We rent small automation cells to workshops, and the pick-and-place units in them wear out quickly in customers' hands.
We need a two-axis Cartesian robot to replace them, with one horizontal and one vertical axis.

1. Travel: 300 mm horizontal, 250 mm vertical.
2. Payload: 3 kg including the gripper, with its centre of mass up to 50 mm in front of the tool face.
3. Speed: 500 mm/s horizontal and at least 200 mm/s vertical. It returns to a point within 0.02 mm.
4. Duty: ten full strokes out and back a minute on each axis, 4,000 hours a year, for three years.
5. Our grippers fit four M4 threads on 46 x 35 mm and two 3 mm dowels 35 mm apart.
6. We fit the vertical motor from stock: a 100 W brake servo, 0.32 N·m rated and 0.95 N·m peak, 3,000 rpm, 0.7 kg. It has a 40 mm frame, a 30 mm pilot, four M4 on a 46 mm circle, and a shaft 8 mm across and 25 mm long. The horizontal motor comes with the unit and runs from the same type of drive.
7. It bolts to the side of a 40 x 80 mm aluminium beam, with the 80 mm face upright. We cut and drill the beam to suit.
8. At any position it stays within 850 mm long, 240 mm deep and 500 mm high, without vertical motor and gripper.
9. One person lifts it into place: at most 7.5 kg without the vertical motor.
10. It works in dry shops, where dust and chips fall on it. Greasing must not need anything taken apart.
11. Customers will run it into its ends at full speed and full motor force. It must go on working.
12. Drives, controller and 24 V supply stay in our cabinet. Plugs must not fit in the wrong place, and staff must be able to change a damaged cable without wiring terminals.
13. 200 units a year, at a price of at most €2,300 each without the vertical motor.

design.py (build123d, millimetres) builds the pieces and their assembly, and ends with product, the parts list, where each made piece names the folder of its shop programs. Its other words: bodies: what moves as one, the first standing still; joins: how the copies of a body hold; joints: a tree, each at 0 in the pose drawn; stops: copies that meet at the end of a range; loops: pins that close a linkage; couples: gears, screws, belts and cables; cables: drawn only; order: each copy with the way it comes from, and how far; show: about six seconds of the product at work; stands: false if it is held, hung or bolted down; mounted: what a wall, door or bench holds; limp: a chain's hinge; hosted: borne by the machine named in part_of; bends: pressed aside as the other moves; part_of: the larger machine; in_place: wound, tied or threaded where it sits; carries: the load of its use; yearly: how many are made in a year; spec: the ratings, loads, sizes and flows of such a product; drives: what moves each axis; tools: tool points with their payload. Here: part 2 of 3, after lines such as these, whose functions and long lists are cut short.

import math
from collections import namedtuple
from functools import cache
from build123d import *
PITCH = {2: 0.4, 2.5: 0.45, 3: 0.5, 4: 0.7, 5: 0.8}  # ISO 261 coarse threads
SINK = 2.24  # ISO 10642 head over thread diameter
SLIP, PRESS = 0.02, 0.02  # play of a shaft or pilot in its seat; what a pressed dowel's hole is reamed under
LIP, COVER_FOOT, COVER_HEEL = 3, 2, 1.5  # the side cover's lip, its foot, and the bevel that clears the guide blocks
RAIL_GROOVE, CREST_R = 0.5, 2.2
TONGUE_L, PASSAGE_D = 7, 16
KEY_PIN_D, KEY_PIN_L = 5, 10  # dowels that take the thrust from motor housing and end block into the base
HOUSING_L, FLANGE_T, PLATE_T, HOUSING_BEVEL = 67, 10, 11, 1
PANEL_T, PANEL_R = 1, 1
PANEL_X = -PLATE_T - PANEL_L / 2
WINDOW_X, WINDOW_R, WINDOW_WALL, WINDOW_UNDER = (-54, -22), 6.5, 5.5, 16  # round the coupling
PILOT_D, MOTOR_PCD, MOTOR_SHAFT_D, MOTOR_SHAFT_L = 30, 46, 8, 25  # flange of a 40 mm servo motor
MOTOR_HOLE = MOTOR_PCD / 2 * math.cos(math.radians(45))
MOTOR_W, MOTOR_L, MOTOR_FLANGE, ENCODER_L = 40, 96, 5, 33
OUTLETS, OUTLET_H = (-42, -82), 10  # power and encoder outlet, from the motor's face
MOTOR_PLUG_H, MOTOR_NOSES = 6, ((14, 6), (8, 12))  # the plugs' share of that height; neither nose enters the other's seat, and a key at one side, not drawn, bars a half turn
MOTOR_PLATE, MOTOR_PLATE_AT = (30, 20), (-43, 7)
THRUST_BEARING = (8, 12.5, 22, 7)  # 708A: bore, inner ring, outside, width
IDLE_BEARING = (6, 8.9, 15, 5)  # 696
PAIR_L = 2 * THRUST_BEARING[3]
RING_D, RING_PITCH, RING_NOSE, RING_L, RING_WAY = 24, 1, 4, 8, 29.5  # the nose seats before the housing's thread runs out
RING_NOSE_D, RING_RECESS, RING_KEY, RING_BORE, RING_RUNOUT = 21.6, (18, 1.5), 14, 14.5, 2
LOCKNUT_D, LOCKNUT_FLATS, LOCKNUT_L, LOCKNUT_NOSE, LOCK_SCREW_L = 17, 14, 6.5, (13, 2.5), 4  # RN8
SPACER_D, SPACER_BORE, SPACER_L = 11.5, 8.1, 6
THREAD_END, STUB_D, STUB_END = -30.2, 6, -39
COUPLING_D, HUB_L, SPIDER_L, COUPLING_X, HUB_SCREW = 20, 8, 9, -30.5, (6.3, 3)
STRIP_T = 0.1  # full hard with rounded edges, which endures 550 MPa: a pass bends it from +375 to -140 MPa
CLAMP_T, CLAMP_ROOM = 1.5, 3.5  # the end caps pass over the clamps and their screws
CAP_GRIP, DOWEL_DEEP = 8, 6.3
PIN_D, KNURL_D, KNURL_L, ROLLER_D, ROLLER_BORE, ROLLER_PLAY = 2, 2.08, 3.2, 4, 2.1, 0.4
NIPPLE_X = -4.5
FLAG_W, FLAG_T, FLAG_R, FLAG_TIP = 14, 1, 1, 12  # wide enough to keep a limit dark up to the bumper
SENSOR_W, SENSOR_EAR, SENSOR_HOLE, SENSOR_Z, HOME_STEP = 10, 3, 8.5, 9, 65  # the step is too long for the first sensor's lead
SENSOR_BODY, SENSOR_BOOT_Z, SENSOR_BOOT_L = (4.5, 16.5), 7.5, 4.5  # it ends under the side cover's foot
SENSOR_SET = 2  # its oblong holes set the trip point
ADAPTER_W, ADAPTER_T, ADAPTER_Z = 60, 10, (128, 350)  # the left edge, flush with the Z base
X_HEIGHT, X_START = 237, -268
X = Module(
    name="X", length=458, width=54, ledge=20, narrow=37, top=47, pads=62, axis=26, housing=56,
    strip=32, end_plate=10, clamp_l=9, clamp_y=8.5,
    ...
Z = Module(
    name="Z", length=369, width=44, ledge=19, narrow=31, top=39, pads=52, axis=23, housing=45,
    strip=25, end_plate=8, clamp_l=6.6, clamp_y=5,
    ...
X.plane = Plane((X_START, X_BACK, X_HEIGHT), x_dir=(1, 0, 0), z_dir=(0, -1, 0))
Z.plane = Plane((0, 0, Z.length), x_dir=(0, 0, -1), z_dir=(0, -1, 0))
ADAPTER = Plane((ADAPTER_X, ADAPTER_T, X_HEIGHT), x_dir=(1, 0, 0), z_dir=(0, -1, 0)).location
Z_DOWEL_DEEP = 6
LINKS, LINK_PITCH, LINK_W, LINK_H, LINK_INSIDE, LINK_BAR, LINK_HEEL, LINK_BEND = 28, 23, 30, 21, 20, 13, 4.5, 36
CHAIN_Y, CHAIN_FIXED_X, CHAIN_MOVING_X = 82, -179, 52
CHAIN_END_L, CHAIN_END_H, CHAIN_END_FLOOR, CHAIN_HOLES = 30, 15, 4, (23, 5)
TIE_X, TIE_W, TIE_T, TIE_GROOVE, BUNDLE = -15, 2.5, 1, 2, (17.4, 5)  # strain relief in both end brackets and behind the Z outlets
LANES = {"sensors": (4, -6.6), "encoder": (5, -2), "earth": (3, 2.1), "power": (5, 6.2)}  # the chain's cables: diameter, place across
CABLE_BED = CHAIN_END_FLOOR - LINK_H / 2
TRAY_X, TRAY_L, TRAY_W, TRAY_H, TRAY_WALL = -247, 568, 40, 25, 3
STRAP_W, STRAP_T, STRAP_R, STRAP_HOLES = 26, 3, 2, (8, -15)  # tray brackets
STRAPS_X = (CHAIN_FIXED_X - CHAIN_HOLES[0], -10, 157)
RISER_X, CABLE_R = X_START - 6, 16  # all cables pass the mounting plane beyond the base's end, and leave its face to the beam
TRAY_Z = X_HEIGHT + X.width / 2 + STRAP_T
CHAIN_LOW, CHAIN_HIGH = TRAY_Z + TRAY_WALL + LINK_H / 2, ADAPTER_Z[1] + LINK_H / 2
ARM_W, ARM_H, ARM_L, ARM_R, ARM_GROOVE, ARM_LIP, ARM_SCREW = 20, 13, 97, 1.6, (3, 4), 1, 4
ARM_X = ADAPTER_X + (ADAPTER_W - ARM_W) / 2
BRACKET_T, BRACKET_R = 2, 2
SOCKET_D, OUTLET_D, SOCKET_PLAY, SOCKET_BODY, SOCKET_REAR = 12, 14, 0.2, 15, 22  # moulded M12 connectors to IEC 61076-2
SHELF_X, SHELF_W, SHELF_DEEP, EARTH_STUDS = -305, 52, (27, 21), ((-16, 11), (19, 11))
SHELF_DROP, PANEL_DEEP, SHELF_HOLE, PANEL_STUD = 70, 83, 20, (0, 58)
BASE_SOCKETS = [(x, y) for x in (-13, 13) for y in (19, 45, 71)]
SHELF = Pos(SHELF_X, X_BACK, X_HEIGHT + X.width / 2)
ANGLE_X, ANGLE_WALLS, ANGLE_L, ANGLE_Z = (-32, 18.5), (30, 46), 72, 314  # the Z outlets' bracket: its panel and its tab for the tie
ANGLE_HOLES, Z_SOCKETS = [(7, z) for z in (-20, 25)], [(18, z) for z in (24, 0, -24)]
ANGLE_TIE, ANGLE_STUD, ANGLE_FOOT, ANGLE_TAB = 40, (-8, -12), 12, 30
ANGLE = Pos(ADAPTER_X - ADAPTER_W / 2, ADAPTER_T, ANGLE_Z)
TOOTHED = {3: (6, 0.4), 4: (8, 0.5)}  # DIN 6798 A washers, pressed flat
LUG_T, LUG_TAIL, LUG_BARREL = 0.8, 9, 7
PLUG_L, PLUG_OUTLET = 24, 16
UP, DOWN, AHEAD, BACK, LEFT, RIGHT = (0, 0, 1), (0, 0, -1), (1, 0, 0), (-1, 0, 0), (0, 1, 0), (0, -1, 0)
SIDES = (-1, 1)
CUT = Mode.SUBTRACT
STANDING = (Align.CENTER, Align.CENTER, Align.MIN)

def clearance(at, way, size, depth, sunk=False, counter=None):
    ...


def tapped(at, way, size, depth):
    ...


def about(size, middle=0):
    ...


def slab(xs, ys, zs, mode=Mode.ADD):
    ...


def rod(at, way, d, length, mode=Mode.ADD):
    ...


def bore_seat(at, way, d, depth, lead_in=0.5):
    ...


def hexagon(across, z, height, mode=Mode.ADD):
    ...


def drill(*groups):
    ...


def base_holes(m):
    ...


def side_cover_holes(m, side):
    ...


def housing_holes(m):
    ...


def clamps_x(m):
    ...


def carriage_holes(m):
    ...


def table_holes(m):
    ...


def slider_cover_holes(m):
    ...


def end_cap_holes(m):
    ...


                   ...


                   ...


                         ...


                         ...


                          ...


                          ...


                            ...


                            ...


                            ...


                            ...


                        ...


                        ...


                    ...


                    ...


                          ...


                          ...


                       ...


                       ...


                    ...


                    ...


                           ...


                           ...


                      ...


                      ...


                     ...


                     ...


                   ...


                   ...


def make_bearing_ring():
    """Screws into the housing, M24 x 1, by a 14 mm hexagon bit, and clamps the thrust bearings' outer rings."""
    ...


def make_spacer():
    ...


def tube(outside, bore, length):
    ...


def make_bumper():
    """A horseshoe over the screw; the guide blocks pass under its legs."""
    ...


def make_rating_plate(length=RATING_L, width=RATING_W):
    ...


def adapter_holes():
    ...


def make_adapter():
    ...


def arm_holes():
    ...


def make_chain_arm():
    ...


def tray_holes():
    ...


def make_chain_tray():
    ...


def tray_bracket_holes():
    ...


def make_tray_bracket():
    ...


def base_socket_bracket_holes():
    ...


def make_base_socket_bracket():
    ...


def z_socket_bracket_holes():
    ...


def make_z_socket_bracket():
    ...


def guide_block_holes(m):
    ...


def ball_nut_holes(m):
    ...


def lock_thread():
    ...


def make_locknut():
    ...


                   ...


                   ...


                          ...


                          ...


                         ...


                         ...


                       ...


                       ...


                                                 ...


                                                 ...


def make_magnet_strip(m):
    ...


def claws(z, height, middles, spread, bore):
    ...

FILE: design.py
def hub_thread():
    return tapped((HUB_SCREW[0], -0.4, HUB_L / 2), RIGHT, 2.5, 8.5)


def make_coupling_hub(bore, jaws):
    with BuildPart() as p:
        Cylinder(COUPLING_D / 2, HUB_L, align=STANDING)
        bore_seat((0, 0, 0), UP, bore, HUB_L, 0.3)
        slab((0, COUPLING_D), about(0.8), (0, HUB_L), CUT)
        claws(HUB_L, SPIDER_L - 0.5, jaws, 60, 12)
        drill([hub_thread(), clearance((HUB_SCREW[0], COUPLING_D / 2, HUB_L / 2), RIGHT, 2.5, COUPLING_D / 2, counter=(4.8, COUPLING_D / 2 - HUB_SCREW[1]))])
    return p.part


def make_coupling_spider():
    with BuildPart() as p:
        Cylinder(5.9, SPIDER_L, align=STANDING)
        claws(0, SPIDER_L, (0, 90, 180, 270), 30, 10)
        Hole(MOTOR_SHAFT_D / 2 + 0.3)
    return p.part


def motor_holes():
    return [clearance((-MOTOR_FLANGE, s * MOTOR_HOLE, -s * MOTOR_HOLE), AHEAD, 4, MOTOR_FLANGE) for s in SIDES]


def rotor(play, mode):
    rod((-MOTOR_L + 12 - play, 0, 0), AHEAD, MOTOR_SHAFT_D - SLIP + play, MOTOR_L - 12 + MOTOR_SHAFT_L + play, mode)
    rod((-54 - play, 0, 0), AHEAD, 17 + play, 40 + 2 * play, mode)
    rod((-MOTOR_L + 18 - play, 0, 0), AHEAD, 24 + play, 1 + 2 * play, mode)  # encoder disc


def motor_plug_nose(k, play, mode):
    (length, width), low = MOTOR_NOSES[k], MOTOR_PLUG_H - OUTLET_H - MOTOR_W / 2
    slab(about(length + play, OUTLETS[k]), about(width + play), (low, low + 3), mode)


def make_motor_plug(k):
    """The power plug is 0 and the encoder plug 1; each is moulded onto its cable."""
    with BuildPart() as p:
        with BuildSketch(Plane.XY.offset(-MOTOR_W / 2 - OUTLET_H)):
            with Locations((OUTLETS[k], 0)):
                RectangleRounded(21, 24, 2)
        extrude(amount=MOTOR_PLUG_H)
        chamfer(p.edges().group_by(Axis.Z)[0], 1)
        motor_plug_nose(k, 0, Mode.ADD)
    return p.part


def make_x_motor():
    with BuildPart() as p:
        slab((-MOTOR_L, 0), about(MOTOR_W), about(MOTOR_W))
        chamfer(p.edges().filter_by(Axis.X), 2.5)
        chamfer(p.faces().sort_by(Axis.X)[0].edges(), 1)
        with BuildSketch(Plane.YZ.offset(ENCODER_L - MOTOR_L)):
            Rectangle(MOTOR_W + 2, MOTOR_W + 2)
            RectangleRounded(MOTOR_W - 1, MOTOR_W - 1, 5, mode=CUT)
        extrude(amount=0.6, mode=CUT)
        with BuildSketch(Plane.YZ.offset(-MOTOR_FLANGE)):
            with Locations([(s * MOTOR_W / 2, -s * MOTOR_W / 2) for s in SIDES]):
                RectangleRounded(15, 15, 3.7)
        extrude(amount=-MOTOR_L, mode=CUT)
        with BuildSketch(Plane.XY.offset(-MOTOR_W / 2)):
            with Locations([(x, 0) for x in OUTLETS]):
                RectangleRounded(21, 24, 2)
        extrude(amount=MOTOR_PLUG_H - OUTLET_H)
        for k in (0, 1):
            motor_plug_nose(k, 0.04, CUT)
        rod((0, 0, 0), AHEAD, PILOT_D - SLIP, 2.5)
        rotor(0.06, CUT)
        drill(motor_holes())
    return p.part


def make_x_motor_rotor():
    with BuildPart() as p:
        rotor(0, Mode.ADD)
        chamfer(p.edges().filter_by(GeomType.CIRCLE).sort_by(Axis.X)[-1], 0.4)
    return p.part


def make_sensor():
    """Moulded onto its lead, so that there is no plug here to swap."""
    with BuildPart() as p:
        slab(about(6), (-SENSOR_W, 0), SENSOR_BODY)
        slab(about(6), about(3, -SENSOR_W / 2), (FLAG_TIP - 1, SENSOR_BODY[1]), CUT)
        slab(about(6), (-SENSOR_W - SENSOR_BOOT_L, -SENSOR_W), about(5, SENSOR_BOOT_Z))
        with BuildSketch(Plane.XZ):
            with Locations((0, SENSOR_Z)):
                SlotCenterToCenter(2 * SENSOR_HOLE + SENSOR_SET, 6.4)
            with Locations([(s * SENSOR_HOLE, SENSOR_Z) for s in SIDES]):
                SlotCenterToCenter(SENSOR_SET, 3.2, mode=CUT)
        extrude(amount=SENSOR_EAR)
    return p.part


def make_lead_clip():
    with BuildPart() as p:
        slab(about(10), (-0.7, 0), (0.5, 14))
        slab(about(6), (-9.5, 0), (0.5, 5.5))
        slab(about(6), (-8.5, -0.7), (1.7, 4.3), CUT)
    return p.part


def make_grease_nipple():
    with BuildPart() as p:
        hexagon(5, 0, 1.5)
        with BuildSketch(Plane.XZ):
            Polygon((0, -3.5), (1.5, -3.5), (1.5, 2), (2, 2.5), (2, 3), (1.2, 3.8), (0, 3.8), align=None)
        revolve(axis=Axis.Z)
        Hole(0.5)
    return p.part


def cheek_sketch(x, way, heel):
    """A side plate of the chain, round about its pivot at x; an outer plate's heel stops the next link when they lie straight."""
    half = LINK_H / 2
    with BuildSketch(Plane.XZ) as outline:
        start = [(0.1 - LINK_HEEL, 0), (0.1 - LINK_HEEL, -half)] if heel else [(0, -half)]
        ends = [*start, (LINK_PITCH - LINK_HEEL, -half), (LINK_PITCH - 7, half), (0, half)]
        Polygon(*[(x + way * along, z) for along, z in ends][::way], align=None)
        with Locations((x, 0)):
            Circle(half)
        with Locations((x + way * LINK_PITCH, 0)):
            Circle(half + 0.2, mode=CUT)
    return outline.sketch


def cheeks(x, way, pins):
    """Both inner side plates with their pins, or both outer ones with their holes."""
    joint = (LINK_W + LINK_INSIDE) / 4
    inner, outer = (LINK_INSIDE / 2, joint - 0.1) if pins else (joint + 0.1, LINK_W / 2)
    for s in SIDES:
        extrude(cheek_sketch(x, way, not pins).moved(Pos(0, s * inner, 0)), outer - inner, dir=(0, s, 0))
        rod((x, s * inner, 0), (0, s, 0), 6 if pins else 6.2, LINK_W / 2 - inner, Mode.ADD if pins else CUT)


def make_chain_link():
    """From its pins at the origin to its holes; it bends toward +z."""
    middle, half = LINK_PITCH / 2, LINK_H / 2
    with BuildPart() as p:
        cheeks(0, 1, True)
        cheeks(LINK_PITCH, -1, False)
        for s in SIDES:
            slab(about(1.4, middle), (s * LINK_INSIDE / 2, s * LINK_W / 2), about(LINK_H))
        slab(about(LINK_PITCH - 1.5, middle), about(LINK_INSIDE - 0.4), (-half, 2.5 - half))
        slab(about(8, middle), about(LINK_W), (-half, 2.5 - half))
        slab(about(LINK_BAR, middle), about(LINK_INSIDE - 0.4), (half - 2.5, half))
        slab(about(6, middle), about(LINK_W), (half - 2.5, half))
    return p.part


def chain_end_holes():
    return [clearance((-CHAIN_HOLES[0], s * CHAIN_HOLES[1], CHAIN_END_FLOOR - LINK_H / 2), DOWN, 3, CHAIN_END_FLOOR, sunk=True) for s in SIDES]


def make_chain_end(pins):
    xs, low = (-CHAIN_END_L, -LINK_H / 2 - 0.5), -LINK_H / 2
    with BuildPart() as p:
        slab(xs, about(LINK_W), (low, low + CHAIN_END_H))
        fillet(p.edges().filter_by(Axis.Y).group_by(Axis.X)[0].sort_by(Axis.Z)[-1], 4)
        slab(xs, about(LINK_INSIDE), (low + CHAIN_END_FLOOR, LINK_H), CUT)
        tie, edge = about(TIE_W + 0.5, TIE_X), BUNDLE[0] / 2
        slab(tie, about(BUNDLE[0] + 3), (low, low + TIE_GROOVE), CUT)
        for s in SIDES:
            slab(tie, (s * (edge - 0.5), s * (edge + 1.5)), (low, CABLE_BED), CUT)
        cheeks(0, -1, pins)
        drill(chain_end_holes())
    return p.part


def make_cable_tie():
    low, high = TIE_GROOVE - LINK_H / 2, CABLE_BED + BUNDLE[1]
    with BuildPart() as p:
        with BuildSketch(Plane.YZ):
            with Locations((0, (low + high) / 2)):
                RectangleRounded(BUNDLE[0] + 2 * TIE_T, high - low + 2 * TIE_T, 0.5 + TIE_T)
                RectangleRounded(BUNDLE[0], high - low, 0.5, mode=CUT)
        extrude(amount=TIE_W / 2, both=True)
        slab(about(4.5), about(4.5), (high, high + 3.5))
    return p.part


def moulded_back(barrel):
    """Shoulder, moulding and boot behind the panel: they shut in the terminals and grip the cable's sheath."""
    hexagon(barrel + 3, -BRACKET_T, -3)
    rod((0, 0, -BRACKET_T), DOWN, 14, SOCKET_BODY - BRACKET_T)
    rod((0, 0, -BRACKET_T), DOWN, 8, SOCKET_REAR - BRACKET_T)


def make_socket(poles, key):
    """The male half, fed from the cabinet; key is the angle of its coding."""
    with BuildPart() as p:
        moulded_back(SOCKET_D)
        rod((0, 0, -BRACKET_T), UP, SOCKET_D, BRACKET_T + 12)
        bore_seat((0, 0, 12), DOWN, 8.4, 8, 0.3)
        with Locations((0, 0, 4)):
            with PolarLocations(2.5, poles):
                Cylinder(0.4, 5.5, align=STANDING)
            with PolarLocations(4, 1, key):
                Box(1.4, 1.4, 7, align=STANDING)
    return p.part


def make_outlet(poles, key):
    """The female half, which feeds the Z axis: its sleeves lie sunk in the insert, out of a finger's reach."""
    with BuildPart() as p:
        moulded_back(OUTLET_D)
        rod((0, 0, -BRACKET_T), UP, OUTLET_D, BRACKET_T + 10)
        bore_seat((0, 0, 10), DOWN, SOCKET_D, 8, 0.3)
        rod((0, 0, 2), UP, 8.1, 7.5)
        with Locations((0, 0, 2)):
            with PolarLocations(2.5, poles):
                Cylinder(0.5, 8, align=STANDING, mode=CUT)
            with PolarLocations(4, 1, key):
                Box(1.6, 1.6, 8, align=STANDING, mode=CUT)
    return p.part


def make_sensor_plug():
    with BuildPart() as p:
        rod((0, 0, 2), UP, SOCKET_D, 8)
        rod((0, 0, 10), UP, 15, 7)
        rod((0, 0, 17), UP, 13, PLUG_L - 11)
        fillet(p.edges().sort_by(Axis.Z)[-1], 1)
        rod((0, 0, PLUG_L), AHEAD, 9, PLUG_OUTLET)
        rod((0, 0, 2), UP, 8.4, 8, CUT)
    return p.part


def make_earth_lug():
    with BuildPart() as p:
        rod((0, 0, 0), DOWN, 8, LUG_T)
        slab(about(3.6), (0, LUG_TAIL), (-LUG_T, 0))
        rod((0, LUG_TAIL, 0), DOWN, 4, LUG_BARREL)
        Hole(2.15)
    return p.part


# ---------------------------------------------------------------- standard parts
CAP_HEAD = {2: (3.8, 1.5), 2.5: (4.5, 2), 3: (5.5, 2.5), 4: (7, 3), 5: (8.5, 4)}  # ISO 4762: head, key
BUTTON_HEAD = {2.5: (4.7, 1.4), 3: (5.7, 1.65), 4: (7.6, 2.2)}  # ISO 7380: head, height
SMALL_KEY = {2.5: 1.5, 3: 2, 4: 2.5}


@cache
def make_cap_screw(d, length):
    head, key = CAP_HEAD[d]
    with BuildPart() as p:
        Cylinder(head / 2, d, align=STANDING)
        chamfer(p.edges().sort_by(Axis.Z)[-1], d / 10)
        rod((0, 0, 0), DOWN, d, length)
        hexagon(key, d, -0.55 * d, CUT)
    return p.part


@cache
def make_button_screw(d, length):
    head, height = BUTTON_HEAD[d]
    with BuildPart() as p:
        with BuildSketch(Plane.XZ):
            with BuildLine():
                Polyline((0.42 * d, height), (0, height), (0, -length), (d / 2, -length), (d / 2, 0), (head / 2, 0), (head / 2, 0.25))
                RadiusArc((0.42 * d, height), (head / 2, 0.25), d)
            make_face()
        revolve(axis=Axis.Z)
        hexagon(SMALL_KEY[d], height, -0.6 * height, CUT)
    return p.part


@cache
def make_sunk_screw(d, length):
    with BuildPart() as p:
        with BuildSketch(Plane.XZ):
            Polygon((0, 0), (0, -length), (d / 2, -length), (d / 2, (1 - SINK) * d / 2), (SINK * d / 2, 0), align=None)
        revolve(axis=Axis.Z)
        hexagon(SMALL_KEY[d], 0, -0.44 * d, CUT)
    return p.part


def make_set_screw(d, length):
    with BuildPart() as p:
        rod((0, 0, 0), DOWN, d, length)
        chamfer(p.edges().sort_by(Axis.Z)[0], 0.12 * d)
        hexagon({2: 0.9, 3: 1.5}[d], 0, -0.4 * length, CUT)
    return p.part


def make_toothed_washer(d): return tube(TOOTHED[d][0], d + 0.2, TOOTHED[d][1])


def make_nut(d, across, height):
    with BuildPart() as p:
        hexagon(across, 0, height)
        Hole(d / 2)
    return p.part


def make_lock_nut(d, across, metal, height):
    with BuildPart() as p:
        hexagon(across, 0, metal)
        rod((0, 0, 0), UP, 0.94 * across, height)
        chamfer(p.edges().sort_by(Axis.Z)[-1], d / 10)
        Hole(d / 2)
    return p.part


def make_pin(d, length):
    with BuildPart() as p:
        Cylinder(d / 2, length, align=STANDING)
        chamfer(p.edges().filter_by(GeomType.CIRCLE), d / 10)
    return p.part


def make_knurled_pin(length):
    with BuildPart() as p:
        Cylinder((PIN_D - SLIP) / 2, length, align=STANDING)
        chamfer(p.edges().sort_by(Axis.Z)[-1], 0.2)
        Cylinder(KNURL_D / 2, KNURL_L, align=STANDING)
    return p.part


def make_clip():
    with BuildPart() as p:
        Cylinder(4.5, 0.7, align=STANDING)
        Hole(2)
        slab((0, 5), about(3.3), (0, 0.7), CUT)
    return p.part


# ---------------------------------------------------------------- where the copies stand
def heads(holes, lift=0):
    """Places of the screws that sit in these holes, or lift above their mouths."""
    return [Plane(Vector(h.at) + Vector(h.way) * ((h.counter[1] if h.counter else 0) - lift), z_dir=-Vector(h.way)).location for h in holes]


@cache
def module_places(m):
    """The copies of a module that stand still, turn with the screw, and travel; * stands for the module's letter."""
    def on_axis(x, way=AHEAD):
        return Plane((x, 0, m.axis), x_dir=(0, way[0], 0), z_dir=way).location

    def across(x, z, length=0):
        return [Pos(s * x, length / 2, z) * Rot(90, 0, 0) for s in SIDES]

    here, both_ways = [Pos()], [Rot(0, 0, 0), Rot(0, 0, 180)]
    thrust = [on_axis(-PAIR_L / 2), on_axis(-PAIR_L)]
    locknut, sensors = on_axis(-PAIR_L - SPACER_L, BACK), [Pos(x, -m.width / 2, 0) for x in m.sensors]
    hubs = [on_axis(COUPLING_X, BACK), on_axis(COUPLING_X - 2 * HUB_L - SPIDER_L)]
    fixed = {
        "* base": here,
        "* base screw": heads(base_holes(m)["mount"]),
        "* rail": [Pos(m.rail_x, 0, m.seat)],
        "Rail screw": heads(base_holes(m)["rail"], m.rail[2] - m.rail_sink),
        "* motor housing": here,
        "Foot screw": heads(housing_holes(m)["foot"]),
        "Key pin": heads(base_holes(m)["key"], RAIL_GROOVE - KEY_PIN_L / 2),
        "Thrust bearing outer ring": thrust,
        "Bearing ring": [on_axis(-PAIR_L, BACK)],
        "* housing cover": [Pos(PANEL_X, 0, 0)],
        "Housing cover screw": heads(housing_holes(m)["cover"], PANEL_T),
        "Rating plate": [Pos(PANEL_X, m.width / 2, m.axis + 10) * Rot(-90, 0, 0)],
        "* end block": [Pos(m.span, 0, 0)],
        "End block screw": heads(base_holes(m)["end"]),
        "Idle bearing outer ring": [on_axis(m.idle_x)],
        "Bumper": [on_axis(TONGUE_L), on_axis(m.span - TONGUE_L, BACK)],
        "* left cover": here,
        "* right cover": here,
        "* magnet strip": [Pos(m.span / 2, 0, 0) * turn for turn in both_ways],
        "Side cover screw": heads(side_cover_holes(m, 1)["end"] + side_cover_holes(m, -1)["end"]),
        "Ledge screw": heads(base_holes(m)["ledge"][:None if m is X else 6], COVER_FOOT),  # Z's lowest pair of holes is spare
        "* strip": [Pos(0, 0, m.top)],
        "* strip clamp": [Pos(x, 0, m.top + STRIP_T) for x in clamps_x(m)],
        "Strip screw": [Pos(x, s * m.clamp_y, m.top + STRIP_T + CLAMP_T) for x in clamps_x(m) for s in SIDES],
        "Sensor": sensors,
        "Sensor screw": heads(base_holes(m)["sensor"], SENSOR_EAR),
        "Lead clip": [Pos(m.sensors[1] + k * (m.sensors[2] - m.sensors[1]) / 3, -m.width / 2, 0) for k in (1, 2)],
    }
    turning = {
        "* ball screw": [on_axis(0)],
        "Thrust bearing inner ring": thrust,
        "Spacer": [on_axis(0), on_axis(-PAIR_L, BACK)],
        "Locknut": [locknut],
        "Lock screw": [locknut * Pos(0, THRUST_BEARING[0] / 2 + LOCK_SCREW_L, lock_thread().at[2]) * Rot(-90, 0, 0)],
        "Idle bearing inner ring": [on_axis(m.idle_x)],
        "Clip": [on_axis(m.idle_x + IDLE_BEARING[3])],
        "Coupling screw hub": hubs[:1],
        "Coupling spider": [on_axis(COUPLING_X - HUB_L, BACK)],
        "Coupling motor hub": hubs[1:],
        "Hub screw": [hub * Pos(*HUB_SCREW, HUB_L / 2) * Rot(-90, 0, 0) for hub in hubs],
    }
    sliding = {
        "* guide block": [Pos(x, 0, m.seat) for x in m.blocks],
        "* carriage": here,
        "* block screw": heads(carriage_holes(m)["block"]),
        "* ball nut": [Pos(m.nut_x, 0, m.axis)],
        "* nut screw": [Pos(m.nut_x, 0, m.axis) * head for head in heads(ball_nut_holes(m))],
        "Duct plug": heads(carriage_holes(m)["plug"]),
        "* table": here,
        "* table screw": heads(table_holes(m)["neck"]),
        "Grease nipple": [Pos(NIPPLE_X, m.table_w / 2, m.grease_z) * Rot(-90, 0, 0)],
        "* roller": across(m.lift_x, m.lift_z) + across(-m.lay_x, m.lay_z),
        "* roller pin": across(m.lift_x, m.lift_z, m.pin) + across(-m.lay_x, m.lay_z, m.pin),
        "* slider cover": here,
        "Slider cover screw": heads(slider_cover_holes(m)["table"]),
        "* end cap": both_ways,
        "End cap screw": [turn * head for turn in both_ways for head in heads(end_cap_holes(m))],
        "* flag": here,
        "Flag screw": heads(table_holes(m)["flag"][:2], FLAG_T),
    }
    groups = {"fixed": (fixed, 0), "turning": (turning, 0), "sliding": (sliding, m.pose)}
    return {kind: {name.replace("*", m.name): [m.plane.location * Pos(x, 0, 0) * at for at in spots] for name, spots in group.items()}
            for kind, (group, x) in groups.items()}


def places(name, modules=(X, Z)):
    return [at for m in modules for group in module_places(m).values() for at in group.get(name, [])]


@cache
def chain(travel=0):
    """Pivot (x, z) and heading of each link with the X slider moved by travel: two straight runs and a half circle."""
    r = (CHAIN_HIGH - CHAIN_LOW) / 2

    def pivots(bend_x):
        def point(s):
            a = min(max((s - bend_x) / r, 0), math.pi)
            return min(s, bend_x) + r * math.sin(a) - max(s - bend_x - math.pi * r, 0), CHAIN_LOW + r - r * math.cos(a)

        run = [CHAIN_FIXED_X]
        for _ in range(LINKS):
            s = run[-1]
            for _ in range(6):
                s += LINK_PITCH - math.dist(point(s), point(run[-1]))
            run.append(s)
        return [point(s) for s in run]

    bend = CHAIN_MOVING_X
    for _ in range(8):
        line = pivots(bend)
        bend += (CHAIN_MOVING_X + travel - line[-1][0]) / 2
    return [(*a, math.degrees(math.atan2(abs(b[1] - a[1]), b[0] - a[0]))) for a, b in zip(line, line[1:])]


def chain_bends(travel=0):
    headings = [0, *(heading for _, _, heading in chain(travel))]
    return [b - a for a, b in zip(headings, headings[1:])]


MOTOR = X.plane.location * Pos(-HOUSING_L, 0, X.axis)
ARM = Pos(ARM_X, ARM_LIP, ADAPTER_Z[1] - ARM_H / 2)
TRAY = Pos(TRAY_X, CHAIN_Y, TRAY_Z)
STRAPS = [Pos(x, CHAIN_Y, TRAY_Z - STRAP_T) for x in STRAPS_X]
FIXED_END, MOVING_END = Pos(CHAIN_FIXED_X, CHAIN_Y, CHAIN_LOW), Pos(CHAIN_MOVING_X, CHAIN_Y, CHAIN_HIGH)
LINK_PLACES = [Pos(x, CHAIN_Y, z) * Rot(0, -heading, 0) for x, z, heading in chain()]
TIES = [*(end * Pos(TIE_X, 0, 0) for end in (FIXED_END, MOVING_END)),
        ANGLE * Plane((ANGLE_X[1] - BRACKET_T + CABLE_BED, ANGLE_TIE, 0), x_dir=LEFT, z_dir=BACK).location]
STUDS = [*(SHELF * Pos(x, y, 0) * Rot(0, 0, turn) for (x, y), turn in zip(EARTH_STUDS, (-45, 90))),
         SHELF * Plane((*PANEL_STUD, -SHELF_DROP), x_dir=LEFT, z_dir=DOWN).location,
         ANGLE * Plane((ANGLE_STUD[0], 0, ANGLE_STUD[1]), x_dir=DOWN, z_dir=RIGHT).location]
LUGS = [at * Pos(0, 0, -BRACKET_T - TOOTHED[4][1]) for at in STUDS]
INLETS = dict(zip(("X power", "X encoder", "sensors", "power", "X sensors", "encoder"), (SHELF * at for at in heads(base_socket_bracket_holes()["socket"]))))
Z_OUTLETS = {name: ANGLE * Plane((ANGLE_X[0], y, z), x_dir=UP, z_dir=BACK).location for name, (y, z) in zip(("sensors", "encoder", "power"), Z_SOCKETS)}
BRACKET_SEATS = [*(SHELF * at for at in heads(base_socket_bracket_holes()["housing"])), *(ANGLE * at for at in heads(z_socket_bracket_holes()["adapter"]))]

if __name__ == "__main__":
    def each(spots, piece):
        return [at * piece for at in (places(spots) if isinstance(spots, str) else spots)]

    def screws(frames, holes, piece, lift=0):
        return each([frame * head for frame in frames for head in heads(holes, lift)], piece)

    assembly = Compound(children=[
        *each("X base", make_x_base()),  # X base
        *each("X left cover", make_x_left_cover()),  # X left cover
        *each("X right cover", make_x_right_cover()),  # X right cover
        *each("X motor housing", make_x_motor_housing()),  # X motor housing
        *each("X housing cover", make_x_housing_cover()),  # X housing cover
        *each("X end block", make_x_end_block()),  # X end block
        *each("X strip", make_x_strip()),  # X strip
        *each("X strip clamp", make_x_strip_clamp()),  # X strip clamp
        *each("X magnet strip", make_magnet_strip(X)),  # X magnet strip
        *each("X rail", make_x_rail()),  # X rail
        *each("X guide block", make_x_guide_block()),  # X guide block
        *each("X ball screw", make_x_ball_screw()),  # X ball screw
        *each("X ball nut", make_x_ball_nut()),  # X ball nut
        *each("X carriage", make_x_carriage()),  # X carriage
        *each("X table", make_x_table()),  # X table
        *each("X slider cover", make_x_slider_cover()),  # X slider cover
        *each("X end cap", make_x_end_cap()),  # X end cap
        *each("X roller", make_x_roller()),  # X roller
        *each("X roller pin", make_knurled_pin(X.pin)),  # X roller pin
        *each("X flag", make_x_flag()),  # X flag
        *each("X base screw", make_cap_screw(4, 25)),  # X base screw
        *each("X block screw", make_cap_screw(3, X.block_screw)),  # X block screw
        *each("X nut screw", make_cap_screw(3, 10)),  # X nut screw
        *each("X table screw", make_sunk_screw(4, 12)),  # X table screw
        MOTOR * make_x_motor(),  # X motor-1
        MOTOR * make_x_motor_rotor(),  # X motor rotor-1
        MOTOR * make_motor_plug(0),  # X power plug-1
        MOTOR * make_motor_plug(1),  # X encoder plug-1
        MOTOR * Pos(MOTOR_PLATE_AT[0], MOTOR_W / 2, MOTOR_PLATE_AT[1]) * Rot(-90, 0, 0) * make_rating_plate(*MOTOR_PLATE),  # X motor plate-1
        *screws([MOTOR], motor_holes(), make_cap_screw(4, 12)),  # Motor screw

        *each("Z base", make_z_base()),  # Z base
        *each("Z left cover", make_z_left_cover()),  # Z left cover
        *each("Z right cover", make_z_right_cover()),  # Z right cover
        *each("Z motor housing", make_z_motor_housing()),  # Z motor housing
        *each("Z housing cover", make_z_housing_cover()),  # Z housing cover
        *each("Z end block", make_z_end_block()),  # Z end block
        *each("Z strip", make_z_strip()),  # Z strip
        *each("Z strip clamp", make_z_strip_clamp()),  # Z strip clamp
        *each("Z magnet strip", make_magnet_strip(Z)),  # Z magnet strip
        *each("Z rail", make_z_rail()),  # Z rail
        *each("Z guide block", make_z_guide_block()),  # Z guide block
        *each("Z ball screw", make_z_ball_screw()),  # Z ball screw
        *each("Z ball nut", make_z_ball_nut()),  # Z ball nut
        *each("Z carriage", make_z_carriage()),  # Z carriage
        *each("Z table", make_z_table()),  # Z table
        *each("Z slider cover", make_z_slider_cover()),  # Z slider cover
        *each("Z end cap", make_z_end_cap()),  # Z end cap
        *each("Z roller", make_z_roller()),  # Z roller
        *each("Z roller pin", make_knurled_pin(Z.pin)),  # Z roller pin
        *each("Z flag", make_z_flag()),  # Z flag
        *each("Z base screw", make_cap_screw(3, 20)),  # Z base screw
        *each("Z block screw", make_cap_screw(3, Z.block_screw)),  # Z block screw
        *each("Z nut screw", make_cap_screw(2.5, 10)),  # Z nut screw
        *each("Z table screw", make_sunk_screw(3, 10)),  # Z table screw

        *each("Thrust bearing inner ring", make_inner_ring(*THRUST_BEARING)),  # Thrust bearing inner ring
        *each("Thrust bearing outer ring", make_outer_ring(*THRUST_BEARING)),  # Thrust bearing outer ring
        *each("Idle bearing inner ring", make_inner_ring(*IDLE_BEARING)),  # Idle bearing inner ring
        *each("Idle bearing outer ring", make_outer_ring(*IDLE_BEARING)),  # Idle bearing outer ring
        *each("Bearing ring", make_bearing_ring()),  # Bearing ring
        *each("Spacer", make_spacer()),  # Spacer
        *each("Locknut", make_locknut()),  # Locknut
        *each("Lock screw", make_set_screw(3, LOCK_SCREW_L)),  # Lock screw
        *each("Clip", make_clip()),  # Clip
        *each("Coupling screw hub", make_coupling_hub(STUB_D, (45, 225))),  # Coupling screw hub
        *each("Coupling spider", make_coupling_spider()),  # Coupling spider
        *each("Coupling motor hub", make_coupling_hub(MOTOR_SHAFT_D, (45, 225))),  # Coupling motor hub
        *each("Bumper", make_bumper()),  # Bumper
        *each("Key pin", make_pin(KEY_PIN_D, KEY_PIN_L)),  # Key pin
        *each("Duct plug", make_set_screw(2, 2)),  # Duct plug
        *each("Rating plate", make_rating_plate()),  # Rating plate
        *each("Grease nipple", make_grease_nipple()),  # Grease nipple
        *each("Sensor", make_sensor()),  # Sensor
        *each("Lead clip", make_lead_clip()),  # Lead clip
        *each("Rail screw", make_cap_screw(3, 8)),  # Rail screw
        *each("Foot screw", make_cap_screw(3, 8)),  # Foot screw
        *each("End block screw", make_button_screw(4, 12)),  # End block screw
        *each("Ledge screw", make_cap_screw(3, 8)),  # Ledge screw
        *each("Hub screw", make_cap_screw(2.5, 10)),  # Hub screw
        *each("Housing cover screw", make_button_screw(3, 5)),  # Housing cover screw
        *each("Side cover screw", make_button_screw(2.5, 6)),  # Side cover screw
        *each("Strip screw", make_button_screw(2.5, 6)),  # Strip screw
        *each("Slider cover screw", make_sunk_screw(2.5, 8)),  # Slider cover screw
        *each("End cap screw", make_cap_screw(2, 12)),  # End cap screw
        *each("Flag screw", make_cap_screw(2, 5)),  # Flag screw
        *each("Sensor screw", make_button_screw(3, 8)),  # Sensor screw

        ADAPTER * make_adapter(),  # Adapter-1
        *screws([ADAPTER], adapter_holes()["table"], make_cap_screw(5, 12)),  # Adapter screw
        *screws([ADAPTER], adapter_holes()["x dowel"], make_pin(X.dowel, 16), -ADAPTER_T - DOWEL_DEEP),  # X dowel
        *screws([ADAPTER], adapter_holes()["z dowel"], make_pin(Z.dowel, 10), -Z_DOWEL_DEEP),  # Z dowel
        ARM * make_chain_arm(),  # Chain arm-1
        *screws([ARM], arm_holes()["adapter"], make_button_screw(4, 20)),  # Arm screw
        TRAY * make_chain_tray(),  # Chain tray-1
        *each(STRAPS, make_tray_bracket()),  # Tray bracket
        *screws(STRAPS, tray_bracket_holes()["base"], make_sunk_screw(3, 8)),  # Tray bracket screw
        *screws([TRAY], tray_holes()["bracket"], make_sunk_screw(3, 6)),  # Tray screw
        FIXED_END * make_chain_end(pins=False),  # Chain fixed end-1
        *each(LINK_PLACES, make_chain_link()),  # Chain link
        MOVING_END * make_chain_end(pins=True),  # Chain moving end-1
        *screws([FIXED_END, MOVING_END], chain_end_holes(), make_sunk_screw(3, 10)),  # Chain screw
        *each(TIES, make_cable_tie()),  # Cable tie

        SHELF * make_base_socket_bracket(),  # Base socket bracket-1
        ANGLE * make_z_socket_bracket(),  # Z socket bracket-1
        *each(BRACKET_SEATS, make_toothed_washer(3)),  # Bracket washer
        *each([at * Pos(0, 0, TOOTHED[3][1]) for at in BRACKET_SEATS], make_button_screw(3, 8)),  # Bracket screw
        INLETS["X power"] * make_socket(4, 45),  # X power socket-1
        INLETS["X encoder"] * make_socket(8, 0),  # X signal socket-1
        INLETS["X sensors"] * make_socket(5, 180),  # X sensor socket-1
        INLETS["power"] * make_socket(6, 90),  # Power socket-1
        INLETS["encoder"] * make_socket(8, 135),  # Signal socket-1
        INLETS["sensors"] * make_socket(5, 0),  # Sensor socket-1
        *each(INLETS.values(), make_nut(SOCKET_D, 15, 2.5)),  # Socket nut
        Z_OUTLETS["power"] * make_outlet(6, 90),  # Power outlet-1
        Z_OUTLETS["encoder"] * make_outlet(8, 135),  # Signal outlet-1
        Z_OUTLETS["sensors"] * make_outlet(5, 0),  # Sensor outlet-1
        *each(Z_OUTLETS.values(), make_nut(OUTLET_D, 17, 2.5)),  # Outlet nut
        Z_OUTLETS["sensors"] * make_sensor_plug(),  # Sensor plug-1
        *each(STUDS, make_button_screw(4, 10)),  # Earth screw
        *each(LUGS, make_toothed_washer(4)),  # Earth washer
        *each(LUGS, make_earth_lug()),  # Earth lug
        *each([at * Pos(0, 0, -LUG_T) * Rot(180, 0, 0) for at in LUGS], make_lock_nut(4, 7, 3.2, 5)),  # Earth nut
    ])


# ---------------------------------------------------------------- the product
def copies(name, m):
    """The names of a module's copies of one piece."""
    name = name.replace("*", m.name)
    before = len(places(name, [X])) if m is Z else 0
    return [f"{name}-{before + k + 1}" for k in range(len(places(name, [m])))]


def one(name, m):
    return copies(name, m)[0]


def run(name, last, first=1):
    return [f"{name}-{k}" for k in range(first, last + 1)]


def members(m, kind):
    return [copy for name in module_places(m)[kind] for copy in copies(name, m)]


def point(frame, *at):
    return [round(v, 4) for v in (frame * Pos(*at)).position]


def way(frame, *direction):
    return [round(v, 6) for v in (frame * Pos(*direction)).position - frame.position]


def thread(male, d, pitch, start, end):
    return {"male": male, "d": d, "pitch": pitch, "from": list(start), "to": list(end)}

def threads(holes):
    return [thread(False, h.d, PITCH[h.d], h.at, Vector(h.at) + Vector(h.way) * h.thread) for h in holes]


def made(name, material, finish, **more):
    return {name: {"folder": name.lower().replace(" ", "_"), "material": material, "finish": finish, **more}}


def bought(what, material, finish, grams, **more):
    return {"bought": what, "material": material, "finish": finish, "grams": grams, **more}


PROFILE, PLATE, SHEET = "aluminium 6063-T6", "aluminium 6061-T6", "aluminium 5052-H32"
BRIGHT, BLACK = "anodised aluminium", "black anodised"
COVERS = ("* left cover", "* right cover")
COUPLING = "clamping jaw coupling 20 x 25, bores 6 and 8, 5 N m"
CHAIN = "cable chain 15 x 20, R38, with snap-open crossbars and end brackets"
THRUST = "sealed angular contact ball bearing 708AC-2RZ P5, 8 x 22 x 7, of a pair matched back to back with light preload"
SERVO = "AC servo motor 40 mm, 100 W, 0.32 N m, 3000 rpm, 17-bit encoder, with unlike latching plugs for power and encoder"
SENSOR = "slotted photo sensor 24 V 15 mA NPN, moulded onto its lead, one of a set of three"
GALVANISED = "galvanised steel DX51D"
BASE_CONNECTORS = ["X power socket-1", "X signal socket-1", "X sensor socket-1", "Power socket-1", "Signal socket-1", "Sensor socket-1"]
Z_CONNECTORS = ["Power outlet-1", "Signal outlet-1", "Sensor outlet-1"]
X.guide, X.grams = "MGW9 with two MGW9C blocks", dict(rail=371, block=40, screw=400, nut=80, magnet=4.7, pin=1)
Z.guide, Z.grams = "MGN12 with an MGN12H block", dict(rail=207, block=54, screw=228, nut=56, magnet=3.8, pin=0.8)


def socket(coding):
    return bought(f"M12 male panel connector moulded onto its cable, IP67, {coding}", "plastic", "black plastic", 14,
                  threads=[thread(True, SOCKET_D, 1, (0, 0, -BRACKET_T), (0, 0, 12))])


def outlet(coding):
    return bought(f"M12 female panel connector moulded onto its cable, IP67, {coding}", "plastic", "black plastic", 15,
                  threads=[thread(True, OUTLET_D, 1, (0, 0, -BRACKET_T), (0, 0, 10)), thread(False, SOCKET_D, 1, (0, 0, 10), (0, 0, 2))])


def module_pieces(m):
    n = m.name
    guide = f"linear guide {m.guide}, {m.rail[0]} long"
    screw = f"rolled ball screw {m.screw} x {m.lead} C7 with preloaded compact nut {m.nut} x {m.nut_l}, ends and flange machined to order"
    ring = thread(False, RING_D, RING_PITCH, (WINDOW_X[1], 0, m.axis), (-PAIR_L - RING_RUNOUT, 0, m.axis))
    return {
        **made(f"{n} base", PROFILE, BRIGHT),
        **made(f"{n} left cover", PROFILE, BRIGHT),
        **made(f"{n} right cover", PROFILE, BRIGHT),
        **made(f"{n} motor housing", PLATE, BRIGHT, threads=[ring]),
        **made(f"{n} housing cover", SHEET, BLACK),
        **made(f"{n} end block", PLATE, BRIGHT),
        **made(f"{n} strip", "stainless spring steel 301", "stainless steel", flexible=True),
        **made(f"{n} strip clamp", "stainless steel 304", "stainless steel"),
        **made(f"{n} carriage", PLATE, "aluminium"),
        **made(f"{n} table", PLATE, BRIGHT),
        **made(f"{n} slider cover", PLATE, BLACK),
        **made(f"{n} end cap", "PA12", "black plastic"),
        **made(f"{n} roller", "acetal (POM)", "white plastic"),
        **made(f"{n} flag", "stainless steel 304", "stainless steel"),
        f"{n} magnet strip": bought(f"rubber magnet strip 3 x 1, {m.span - 1} long", "rubber", "black rubber", m.grams["magnet"]),
        f"{n} rail": bought(guide, "steel", "steel", m.grams["rail"]),
        f"{n} guide block": bought(guide, "steel", "steel", m.grams["block"], threads=threads(guide_block_holes(m))),
        f"{n} ball screw": bought(screw, "steel", "steel", m.grams["screw"], threads=[thread(True, 8, 1, (0, 0, -PAIR_L - 3), (0, 0, THREAD_END))]),
        f"{n} ball nut": bought(screw, "steel", "steel", m.grams["nut"]),
        f"{n} roller pin": bought(f"hinge pin {PIN_D} x {m.pin}, knurled at one end", "steel", "steel", m.grams["pin"]),
        f"{n} block screw": {"bought": f"ISO4762 M3x{m.block_screw}"},
        f"{n} nut screw": {"bought": f"ISO4762 M{m.nut_thread}x10"},
    }


STANDARD = {
    "X table screw": "ISO10642 M4x12", "Z table screw": "ISO10642 M3x10", "Z base screw": "ISO4762 M3x20",
    "Motor screw": "ISO4762 M4x12", "Rail screw": "ISO4762 M3x8", "Foot screw": "ISO4762 M3x8",
    "End block screw": "ISO7380 M4x12", "Hub screw": "ISO4762 M2.5x10", "Lock screw": "ISO4026 M3x4", "Duct plug": "ISO4026 M2x2",
    "End cap screw": "ISO4762 M2x12", "Flag screw": "ISO4762 M2x5", "Sensor screw": "ISO7380 M3x8",
    "Adapter screw": "ISO4762 M5x12", "X dowel": "ISO2338 4x16", "Z dowel": "ISO2338 3x10", "Key pin": "ISO2338 5x10",
    "Chain screw": "ISO10642 M3x10", "Clip": "DIN6799 4", "Idle bearing inner ring": "BEARING 696", "Idle bearing outer ring": "BEARING 696",
}
PLATED = {
    "Ledge screw": "ISO4762 M3x8", "Side cover screw": "ISO7380 M2.5x6", "Strip screw": "ISO7380 M2.5x6",
    "Housing cover screw": "ISO7380 M3x5", "Slider cover screw": "ISO10642 M2.5x8", "Arm screw": "ISO7380 M4x20",
    "Tray bracket screw": "ISO10642 M3x8", "Tray screw": "ISO10642 M3x6",
    "Bracket screw": "ISO7380 M3x8", "Earth screw": "ISO7380 M4x10", "Earth nut": "ISO10511 M4",
}


def module_joins(m):
    screw, housing, end = (one(name, m) for name in ("* ball screw", "* motor housing", "* end block"))
    return [
        *([magnet, one(cover, m), "glue"] for magnet, cover in zip(copies("* magnet strip", m), COVERS)),
        *([bumper, block, "glue"] for bumper, block in zip(copies("Bumper", m), (housing, end))),
        *([clip, one("* base", m), "glue"] for clip in copies("Lead clip", m)),
        [one("Rating plate", m), one("* housing cover", m), "glue"],
        [one("Duct plug", m), one("* carriage", m), "glue"],  # sealed in with anaerobic adhesive
        *([pin, holder, "press"] for pin, holder in zip(copies("Key pin", m), (housing, housing, end))),
        *([pin, holder, "press"] for pin, holder in zip(copies("* roller pin", m), 2 * copies("* table", m) + copies("* end cap", m))),
        [one("Coupling screw hub", m), screw, "clamp"],
    ]


def put(what, direction, travel):
    return {"put": what if isinstance(what, list) else [what], "from": list(direction), "travel": travel}


def group(name, first, *steps):
    return {"group": name, "steps": [{"put": [first]}, *steps]}


def module_order(m):
    """The steps that build a module's drive on its base, and those that bolt it down and close it."""
    top, under, idle, motor, left, right = (way(m.plane.location, *d) for d in (UP, DOWN, AHEAD, BACK, LEFT, RIGHT))
    n = m.name

    def c(name):
        return copies(name, m)

    def rolls(k, direction):
        return put(c("* roller")[k], direction, 20), put(c("* roller pin")[k], left, 60)

    drive = [
        # The rail is held against the shoulder on the sensors' side while its screws are tightened from the middle outward.
        put(c("* rail"), top, 30), put(c("Rail screw"), top, 30), *(put(block, idle, m.length) for block in c("* guide block")),
        group(f"{n} housing", one("* motor housing", m), put(c("Key pin")[:2], top, 20),
              *(put(list(rings), motor, 80) for rings in zip(c("Thrust bearing inner ring"), c("Thrust bearing outer ring"))),
              put(c("Bearing ring"), motor, 70), put(c("Bumper")[0], idle, 40)),
        group(f"{n} idle end", one("* end block", m), put(c("Key pin")[2], under, 15), put(c("Bumper")[1], motor, 15)),
        group(f"{n} screw", one("* carriage", m), put(c("Duct plug"), left, 10),
              put(c("* ball screw") + c("* ball nut"), motor, m.length), put(c("Spacer")[0], motor, 60),
              put(f"@{n} housing", motor, 90), put(c("Spacer")[1], motor, 70), put(c("Locknut"), motor, 60), put(c("Lock screw"), top, 30),
              put(c("Idle bearing inner ring") + c("Idle bearing outer ring"), idle, 15), put(c("Clip"), right, 12), put(f"@{n} idle end", idle, 40)),
        put(f"@{n} screw", top, 50), put(c("Foot screw"), top, 50), put(c("End block screw"), under, 20),
        # With both bearings dowelled down and the carriage 40 mm from the motor end, the nut is tightened, which squares the carriage, and then the blocks.
        put(c("* nut screw"), motor, 15), put(c("* block screw"), top, 40),
        put(c("Coupling screw hub"), motor, 50), put(c("Hub screw")[0], top, 45),
        put(c("Coupling spider"), motor, 50), put(c("Coupling motor hub"), motor, 40),
        *([put(["X motor-1", "X motor rotor-1", "X motor plate-1"], motor, 40), put(run("Motor screw", 2), motor, 115),
           put(["X power plug-1", "X encoder plug-1"], under, 15)] if m is X else []),
        put(c("Hub screw")[1], top, 45),
        put(c("Sensor"), under, 25), put(c("Sensor screw"), right, 20), put(c("Lead clip"), right, 15),
    ]
    closing = [
        put(c("* base screw"), top, 60),
        *(group(f"{n} side {k + 1}", one(COVERS[k], m), put(c("* magnet strip")[k], top, 10)) for k in (0, 1)),
        put(f"@{n} side 1", left, 25), put(c("Side cover screw")[:2], left, 20),
        put(f"@{n} side 2", right, 25), put(c("Side cover screw")[2:], right, 20), put(c("Ledge screw"), top, 40),
        group(f"{n} table", one("* table", m), *rolls(0, top), *rolls(1, top), put(c("Grease nipple"), left, 10)),
        put(f"@{n} table", top, 20), put(c("* table screw"), top, 30),
        put(c("* strip"), top, 30), put(c("* strip clamp"), top, 20), put(c("Strip screw"), top, 20),
        *(group(f"{n} cap {k + 1}", c("* end cap")[k], *rolls(k + 2, under)) for k in (0, 1)),
        group(f"{n} hood", one("* slider cover", m),
              put(f"@{n} cap 1", idle, 10), put(c("End cap screw")[:2], idle, 35),
              put(f"@{n} cap 2", motor, 10), put(c("End cap screw")[2:], motor, 35)),
        put(f"@{n} hood", top, 25), put(c("Slider cover screw"), top, 15),
        put(c("* housing cover"), top, 60), put(c("Housing cover screw")[0], right, 12), put(c("Housing cover screw")[1], left, 12),
        put(c("Rating plate"), left, 10), put(c("* flag"), right, 15), *(put(screw, right, 15) for screw in c("Flag screw")),
    ]
    return drive, closing


def earth_stud(k):
    outside, inside = way(STUDS[k], *UP), way(STUDS[k], *DOWN)
    return [put(f"Earth screw-{k + 1}", outside, 12), *(put(f"Earth {name}-{k + 1}", inside, 10) for name in ("washer", "lug", "nut"))]


def module_joints(m, on, positive):
    """The slide, and the screw that drives it; positive is 1 if the axis counts away from its motor."""
    frame = m.plane.location
    ends = [positive * (x - m.pose) for x in (m.first, m.last)]
    joints = [
        {"name": m.name, "type": "slide", "on": on, "moves": f"{m.name} slider", "at": point(frame, m.pose, 0, m.axis),
         "axis": way(frame, positive, 0, 0), "range": sorted(ends)},
        {"name": f"{m.name} screw", "type": "hinge", "on": on, "moves": f"{m.name} screw", "at": point(frame, -PAIR_L / 2, 0, m.axis),
         "axis": way(frame, positive, 0, 0)},
    ]
    stops = [{"joint": m.name, "at": end, "between": [one(piece, m), bumper]}
             for end, piece, bumper in zip(ends, ("* ball nut", "* carriage"), copies("Bumper", m))]
    couple = {"follows": f"{m.name} screw", "drive": m.name, "ratio": -360 / m.lead,
              "between": [one("* ball screw", m), one("* ball nut", m)], "unit": True}
    return joints, stops, couple


def cable(d, finish, *points):
    return {"d": d, "finish": finish, "through": [[body, point(frame, *at), way(frame, *direction)] for body, frame, at, direction in points]}


def into_socket(body, at):
    return body, at, (0, 0, -SOCKET_REAR), UP


def into_lug(body, at):
    return body, at, (0, LUG_TAIL, -LUG_BARREL), UP


def backwards(*points):
    return [(body, frame, at, -Vector(direction)) for body, frame, at, direction in points[::-1]]


def down_into(end, heading, radius, height=0):
    """A level run along heading that bends down into an upright connector or lug."""
    body, frame, at, _ = end
    x, y, z = point(frame, *at)
    heading, over = Vector(heading).normalized(), Vector(x, y, z + height)
    return [(body, Pos(), over + (0, 0, radius) - heading * radius, heading), *[(body, Pos(), over, DOWN)] * bool(height), end]


def motor_lead(k, inlet):
    return cable(5, "black rubber", ("frame", MOTOR, (OUTLETS[k], -5, -MOTOR_W / 2 - OUTLET_H), DOWN),
                 ("frame", MOTOR, (OUTLETS[k] + (15, 41)[k], -5, -X.axis - BASE_SOCKETS[k][1]), AHEAD),
                 *down_into(into_socket("frame", INLETS[inlet]), AHEAD, CABLE_R))


def chain_cable(name, finish, base_end, slider_end):
    """From the base's bracket up past the beam's end, in at the tray's open end, along the chain, and under the arm to the tie behind the adapter."""
    d, y = LANES[name]
    world, lane, bed, r = Pos(), CHAIN_Y + y, CABLE_BED + d / 2, CABLE_R
    sweep, riser_x = r + LANES["power"][1] - y, RISER_X - 2 * (name == "power")
    return cable(
        d, finish,
        *backwards(("frame", world, (riser_x + r, lane, CHAIN_LOW + bed), BACK), ("frame", world, (riser_x, lane, CHAIN_LOW + bed - r), DOWN),
                   *[("frame", world, (riser_x, lane + sweep, TRAY_Z - r / 2 - sweep), LEFT)] * (name != "power"), *base_end),
        *(("frame", FIXED_END, (x, y, bed), AHEAD) for x in (-CHAIN_END_L, TIE_X)),
        *((f"link {k + 1}", at, (LINK_PITCH / 2, y, 0), AHEAD) for k, at in enumerate(LINK_PLACES)),
        *(("X slider", MOVING_END, (x, y, bed), BACK) for x in (TIE_X, -CHAIN_END_L)),
        ("X slider", MOVING_END, (-CHAIN_END_L - r, y, bed - r), DOWN),
        *(("X slider", TIES[2], (x, y, bed), BACK) for x in (ANGLE_WALLS[1] - ANGLE_TIE, 0)), slider_end,
    )


def sensor_lead(m, k):
    """From the sensor's moulding along the base's side, under the other sensors and through the clips, into the moulding of the axis's connector."""
    body, frame = ("frame" if m is X else "X slider"), m.plane.location
    x, lane, spread = m.sensors[k], -m.width / 2 - 7 + 2.4 * k, 2.4 * (k - 1)
    along = [(body, frame, (x - 3, -m.width / 2 - SENSOR_W - SENSOR_BOOT_L / 2, SENSOR_BOOT_Z), BACK), (body, frame, (x - 25, lane, 3), BACK)]
    if m is X:
        sx, sy, sz = point(INLETS["X sensors"], 0, 0, -SOCKET_REAR)
        rest = [(body, frame, (0, lane, 3), BACK), (body, frame, (RISER_X - X_START - 1, lane, -4), DOWN),
                (body, Pos(), (RISER_X - 1, sy - 10, X_HEIGHT + lane), LEFT), (body, Pos(), (RISER_X - 1, sy - spread, sz), UP),
                (body, Pos(), ((RISER_X - 1 + sx) / 2, sy - spread, sz + 8), BACK), (body, Pos(), (sx, sy - spread, sz), DOWN)]
    else:
        plug = Z_OUTLETS["sensors"]
        rest = [(body, frame, (25, lane, 3), BACK), (body, plug, (PLUG_OUTLET + 15 + spread, -15, 0), (0, 3, 5)),
                (body, plug, (PLUG_OUTLET, 0, PLUG_L + spread), BACK)]
    return cable(2, "grey rubber", *along, *rest)


def earth_tail(lug, inlet):
    """The insulated earth core that leaves a power inlet's moulding, on the side toward its lug."""
    start, back = Vector(point(lug, 0, LUG_TAIL, 0)), Vector(point(INLETS[inlet], 0, 0, -SOCKET_BODY))
    aside = Vector(start.X - back.X, start.Y - back.Y).normalized() * 5.5
    return cable(1.8, "green plastic", *backwards(into_lug("frame", lug)), ("frame", Pos(), back + aside, DOWN))


def traverse(start, end, step=5, speed=250):
    """X runs from start to end, and the chain rolls after it link by link."""
    step = step if end > start else -step
    return [{"move": {"X": x, **{f"chain {k + 1}": round(b - a, 4) for k, (a, b) in enumerate(zip(chain_bends(), chain_bends(x)))}},
             "seconds": abs(step) / speed, "steady": True} for x in range(start + step, end + step, step)]


def dip(depth):
    return [{"move": {"Z": -depth}, "seconds": 1.1}, {"move": {"Z": 0}, "seconds": 1.1}]


(x_joints, x_stops, x_couple), (z_joints, z_stops, z_couple) = module_joints(X, "frame", 1), module_joints(Z, "X slider", -1)
(x_drive, x_closing), (z_drive, z_closing) = module_order(X), module_order(Z)

product = {
    "name": "X-Z Cartesian robot, 300 x 250",
    "yearly": 200,
    "pieces": {
        **module_pieces(X),
        **module_pieces(Z),
        **made("Bearing ring", "steel C45", "blackened steel", threads=[thread(True, RING_D, RING_PITCH, (0, 0, RING_NOSE), (0, 0, RING_L))]),
        **made("Spacer", "steel C45", "blackened steel"),
        **made("Bumper", "TPU", "black rubber"),
        **made("Rating plate", SHEET, BRIGHT),
        **made("Adapter", PLATE, BRIGHT),
        **made("Chain arm", PROFILE, BRIGHT),
        **made("Chain tray", PROFILE, BRIGHT),
        **made("Tray bracket", "mild steel S235", "zinc steel"),
        **made("Base socket bracket", GALVANISED, "zinc steel"),
        **made("Z socket bracket", GALVANISED, "zinc steel"),
        "X motor": bought(SERVO, "aluminium", "black paint", 382),
        "X power plug": bought(SERVO, "plastic", "black plastic", 4),
        "X encoder plug": bought(SERVO, "plastic", "black plastic", 4),
        "X motor rotor": bought(SERVO, "steel", "steel", 100),
        "X motor plate": bought(SERVO, "aluminium", "aluminium", 0.5),
        "Locknut": bought("precision bearing locknut RN8, M8 x 1", "steel", "blackened steel", 6,
                          threads=[thread(False, 8, 1, (0, 0, 0), (0, 0, LOCKNUT_L)), *threads([lock_thread()])]),
        "Thrust bearing inner ring": bought(THRUST, "steel", "steel", 3.5),
        "Thrust bearing outer ring": bought(THRUST, "steel", "steel", 8.5),
        "Coupling screw hub": bought(COUPLING, "aluminium", "aluminium", 7, threads=threads([hub_thread()])),
        "Coupling motor hub": bought(COUPLING, "aluminium", "aluminium", 7, threads=threads([hub_thread()])),
        "Coupling spider": bought(COUPLING, "plastic", "black plastic", 1.3),
        "Grease nipple": bought("grease nipple M3", "brass", "brass", 0.6, threads=[thread(True, 3, 0.5, (0, 0, 0), (0, 0, -3.5))]),
        "Sensor": bought(SENSOR, "plastic", "black plastic", 2.3),
        "Cable tie": bought("cable tie 2.5 x 100", "PA6", "black plastic", 0.2),
        "Lead clip": bought("self-adhesive cable clip", "plastic", "black plastic", 0.3),
        "Chain link": bought(CHAIN, "PA6-GF30", "black plastic", 7),
        "Chain fixed end": bought(CHAIN, "PA6-GF30", "black plastic", 7),
        "Chain moving end": bought(CHAIN, "PA6-GF30", "black plastic", 7),
        "X power socket": socket("S-coded, 3 + PE, 630 V 12 A, with earth tail"),
        "X signal socket": socket("A-coded, 8 poles, 30 V 2 A"),
        "X sensor socket": socket("B-coded, 5 poles, 60 V 4 A"),
        "Power socket": socket("M-coded, 5 + PE, 630 V 8 A, with earth tail"),
        "Signal socket": socket("X-coded, 8 poles, 50 V 0.5 A"),
        "Sensor socket": socket("A-coded, 5 poles, 60 V 4 A"),
        "Power outlet": outlet("M-coded, 5 + PE, 630 V 8 A"),
        "Signal outlet": outlet("X-coded, 8 poles, 50 V 0.5 A"),
        "Sensor outlet": outlet("A-coded, 5 poles, 60 V 4 A"),
        "Socket nut": bought("panel nut M12 x 1", "brass", "chrome", 1.7, threads=[thread(False, SOCKET_D, 1, (0, 0, 0), (0, 0, 2.5))]),
        "Outlet nut": bought("panel nut M14 x 1", "brass", "chrome", 2, threads=[thread(False, OUTLET_D, 1, (0, 0, 0), (0, 0, 2.5))]),
        "Sensor plug": bought("M12 angled male plug moulded onto three leads, A-coded, 5 poles", "plastic", "black plastic", 9,
                              threads=[thread(True, SOCKET_D, 1, (0, 0, 10), (0, 0, 3))]),
        "Earth lug": bought("tinned angled ring terminal M4", "copper", "steel", 0.9),
        "Earth washer": bought("serrated lock washer DIN 6798 A 4.3", "steel", "zinc steel", 0.15),
        "Bracket washer": bought("serrated lock washer DIN 6798 A 3.2", "steel", "zinc steel", 0.06),
        "X base screw": {"bought": "ISO4762 M4x25", "hosted": True},
        **{name: {"bought": standard} for name, standard in STANDARD.items()},
        **{name: {"bought": standard, "finish": "zinc steel"} for name, standard in PLATED.items()},
    },
    "bodies": {
        "frame": members(X, "fixed"),
        "X screw": [*members(X, "turning"), "X motor rotor-1"],
        "X slider": [
            *members(X, "sliding"), *members(Z, "fixed"), "Adapter-1", *run("Adapter screw", 4), *run("X dowel", 2), *run("Z dowel", 2),
            "Chain arm-1", "Arm screw-1", "Chain moving end-1", *run("Cable tie", 3, 2), *run("Chain screw", 4, 3),
            "Z socket bracket-1", *run("Bracket washer", 4, 3), *run("Bracket screw", 4, 3), *Z_CONNECTORS, *run("Outlet nut", 3), "Sensor plug-1",
            "Earth screw-4", "Earth washer-4", "Earth lug-4", "Earth nut-4",
        ],
        "Z screw": members(Z, "turning"),
        "Z slider": members(Z, "sliding"),
        **{f"link {k}": [f"Chain link-{k}"] for k in range(1, LINKS + 1)},
    },
    "joins": [
        *module_joins(X), *module_joins(Z),
        ["Coupling motor hub-1", "X motor rotor-1", "clamp"],
        ["Cable tie-1", "Chain fixed end-1", "tie"], ["Cable tie-2", "Chain moving end-1", "tie"], ["Cable tie-3", "Z socket bracket-1", "tie"],
        # The dowels are m6 in H7, a transition fit, and are shut in between a blind hole and the piece above
        *([dowel, "X table-1", "press"] for dowel in run("X dowel", 2)),
        *([dowel, "Adapter-1", "press"] for dowel in run("Z dowel", 2)),
    ],
    "joints": [
        *x_joints, *z_joints,
        *({"name": f"chain {k + 1}", "type": "hinge", "on": f"link {k}" if k else "frame", "moves": f"link {k + 1}", "at": point(at, 0, 0, 0),
           "axis": list(RIGHT), "range": [round(-bend, 4), round(LINK_BEND - bend, 4)], "limp": True}
          for k, (at, bend) in enumerate(zip(LINK_PLACES, chain_bends()))),
    ],
    "loops": [{"between": [f"link {LINKS}", "X slider"], "at": point(MOVING_END, 0, 0, 0), "axis": list(RIGHT)}],
    "stops": x_stops + z_stops,
    "couples": [x_couple, z_couple],
    "bends": [[one("* strip", m), copy] for m in (X, Z)
              for name in ("* roller", "* end cap", "End cap screw", "* slider cover", "* table", "* table screw", "* carriage") for copy in copies(name, m)],
    # 0.32 N m rated and 0.95 N m peak through a 10 mm lead at 90%. Z is a bare axis: its flange and coupling await a brake motor.
    # The drives' settings limit the torque to 0.65 N m on X and 0.38 N m on Z; the ends are reckoned at full peak.
    "drives": [{"joint": "X", "by": ["X motor-1", "X motor rotor-1"], "rated": 180, "peak": 535, "speed": 500, "brake": False}],
    "tools": [{"on": "Z table-1", "at": point(Z.plane.location, Z.pose, 0, Z.pads), "payload_kg": 3}],
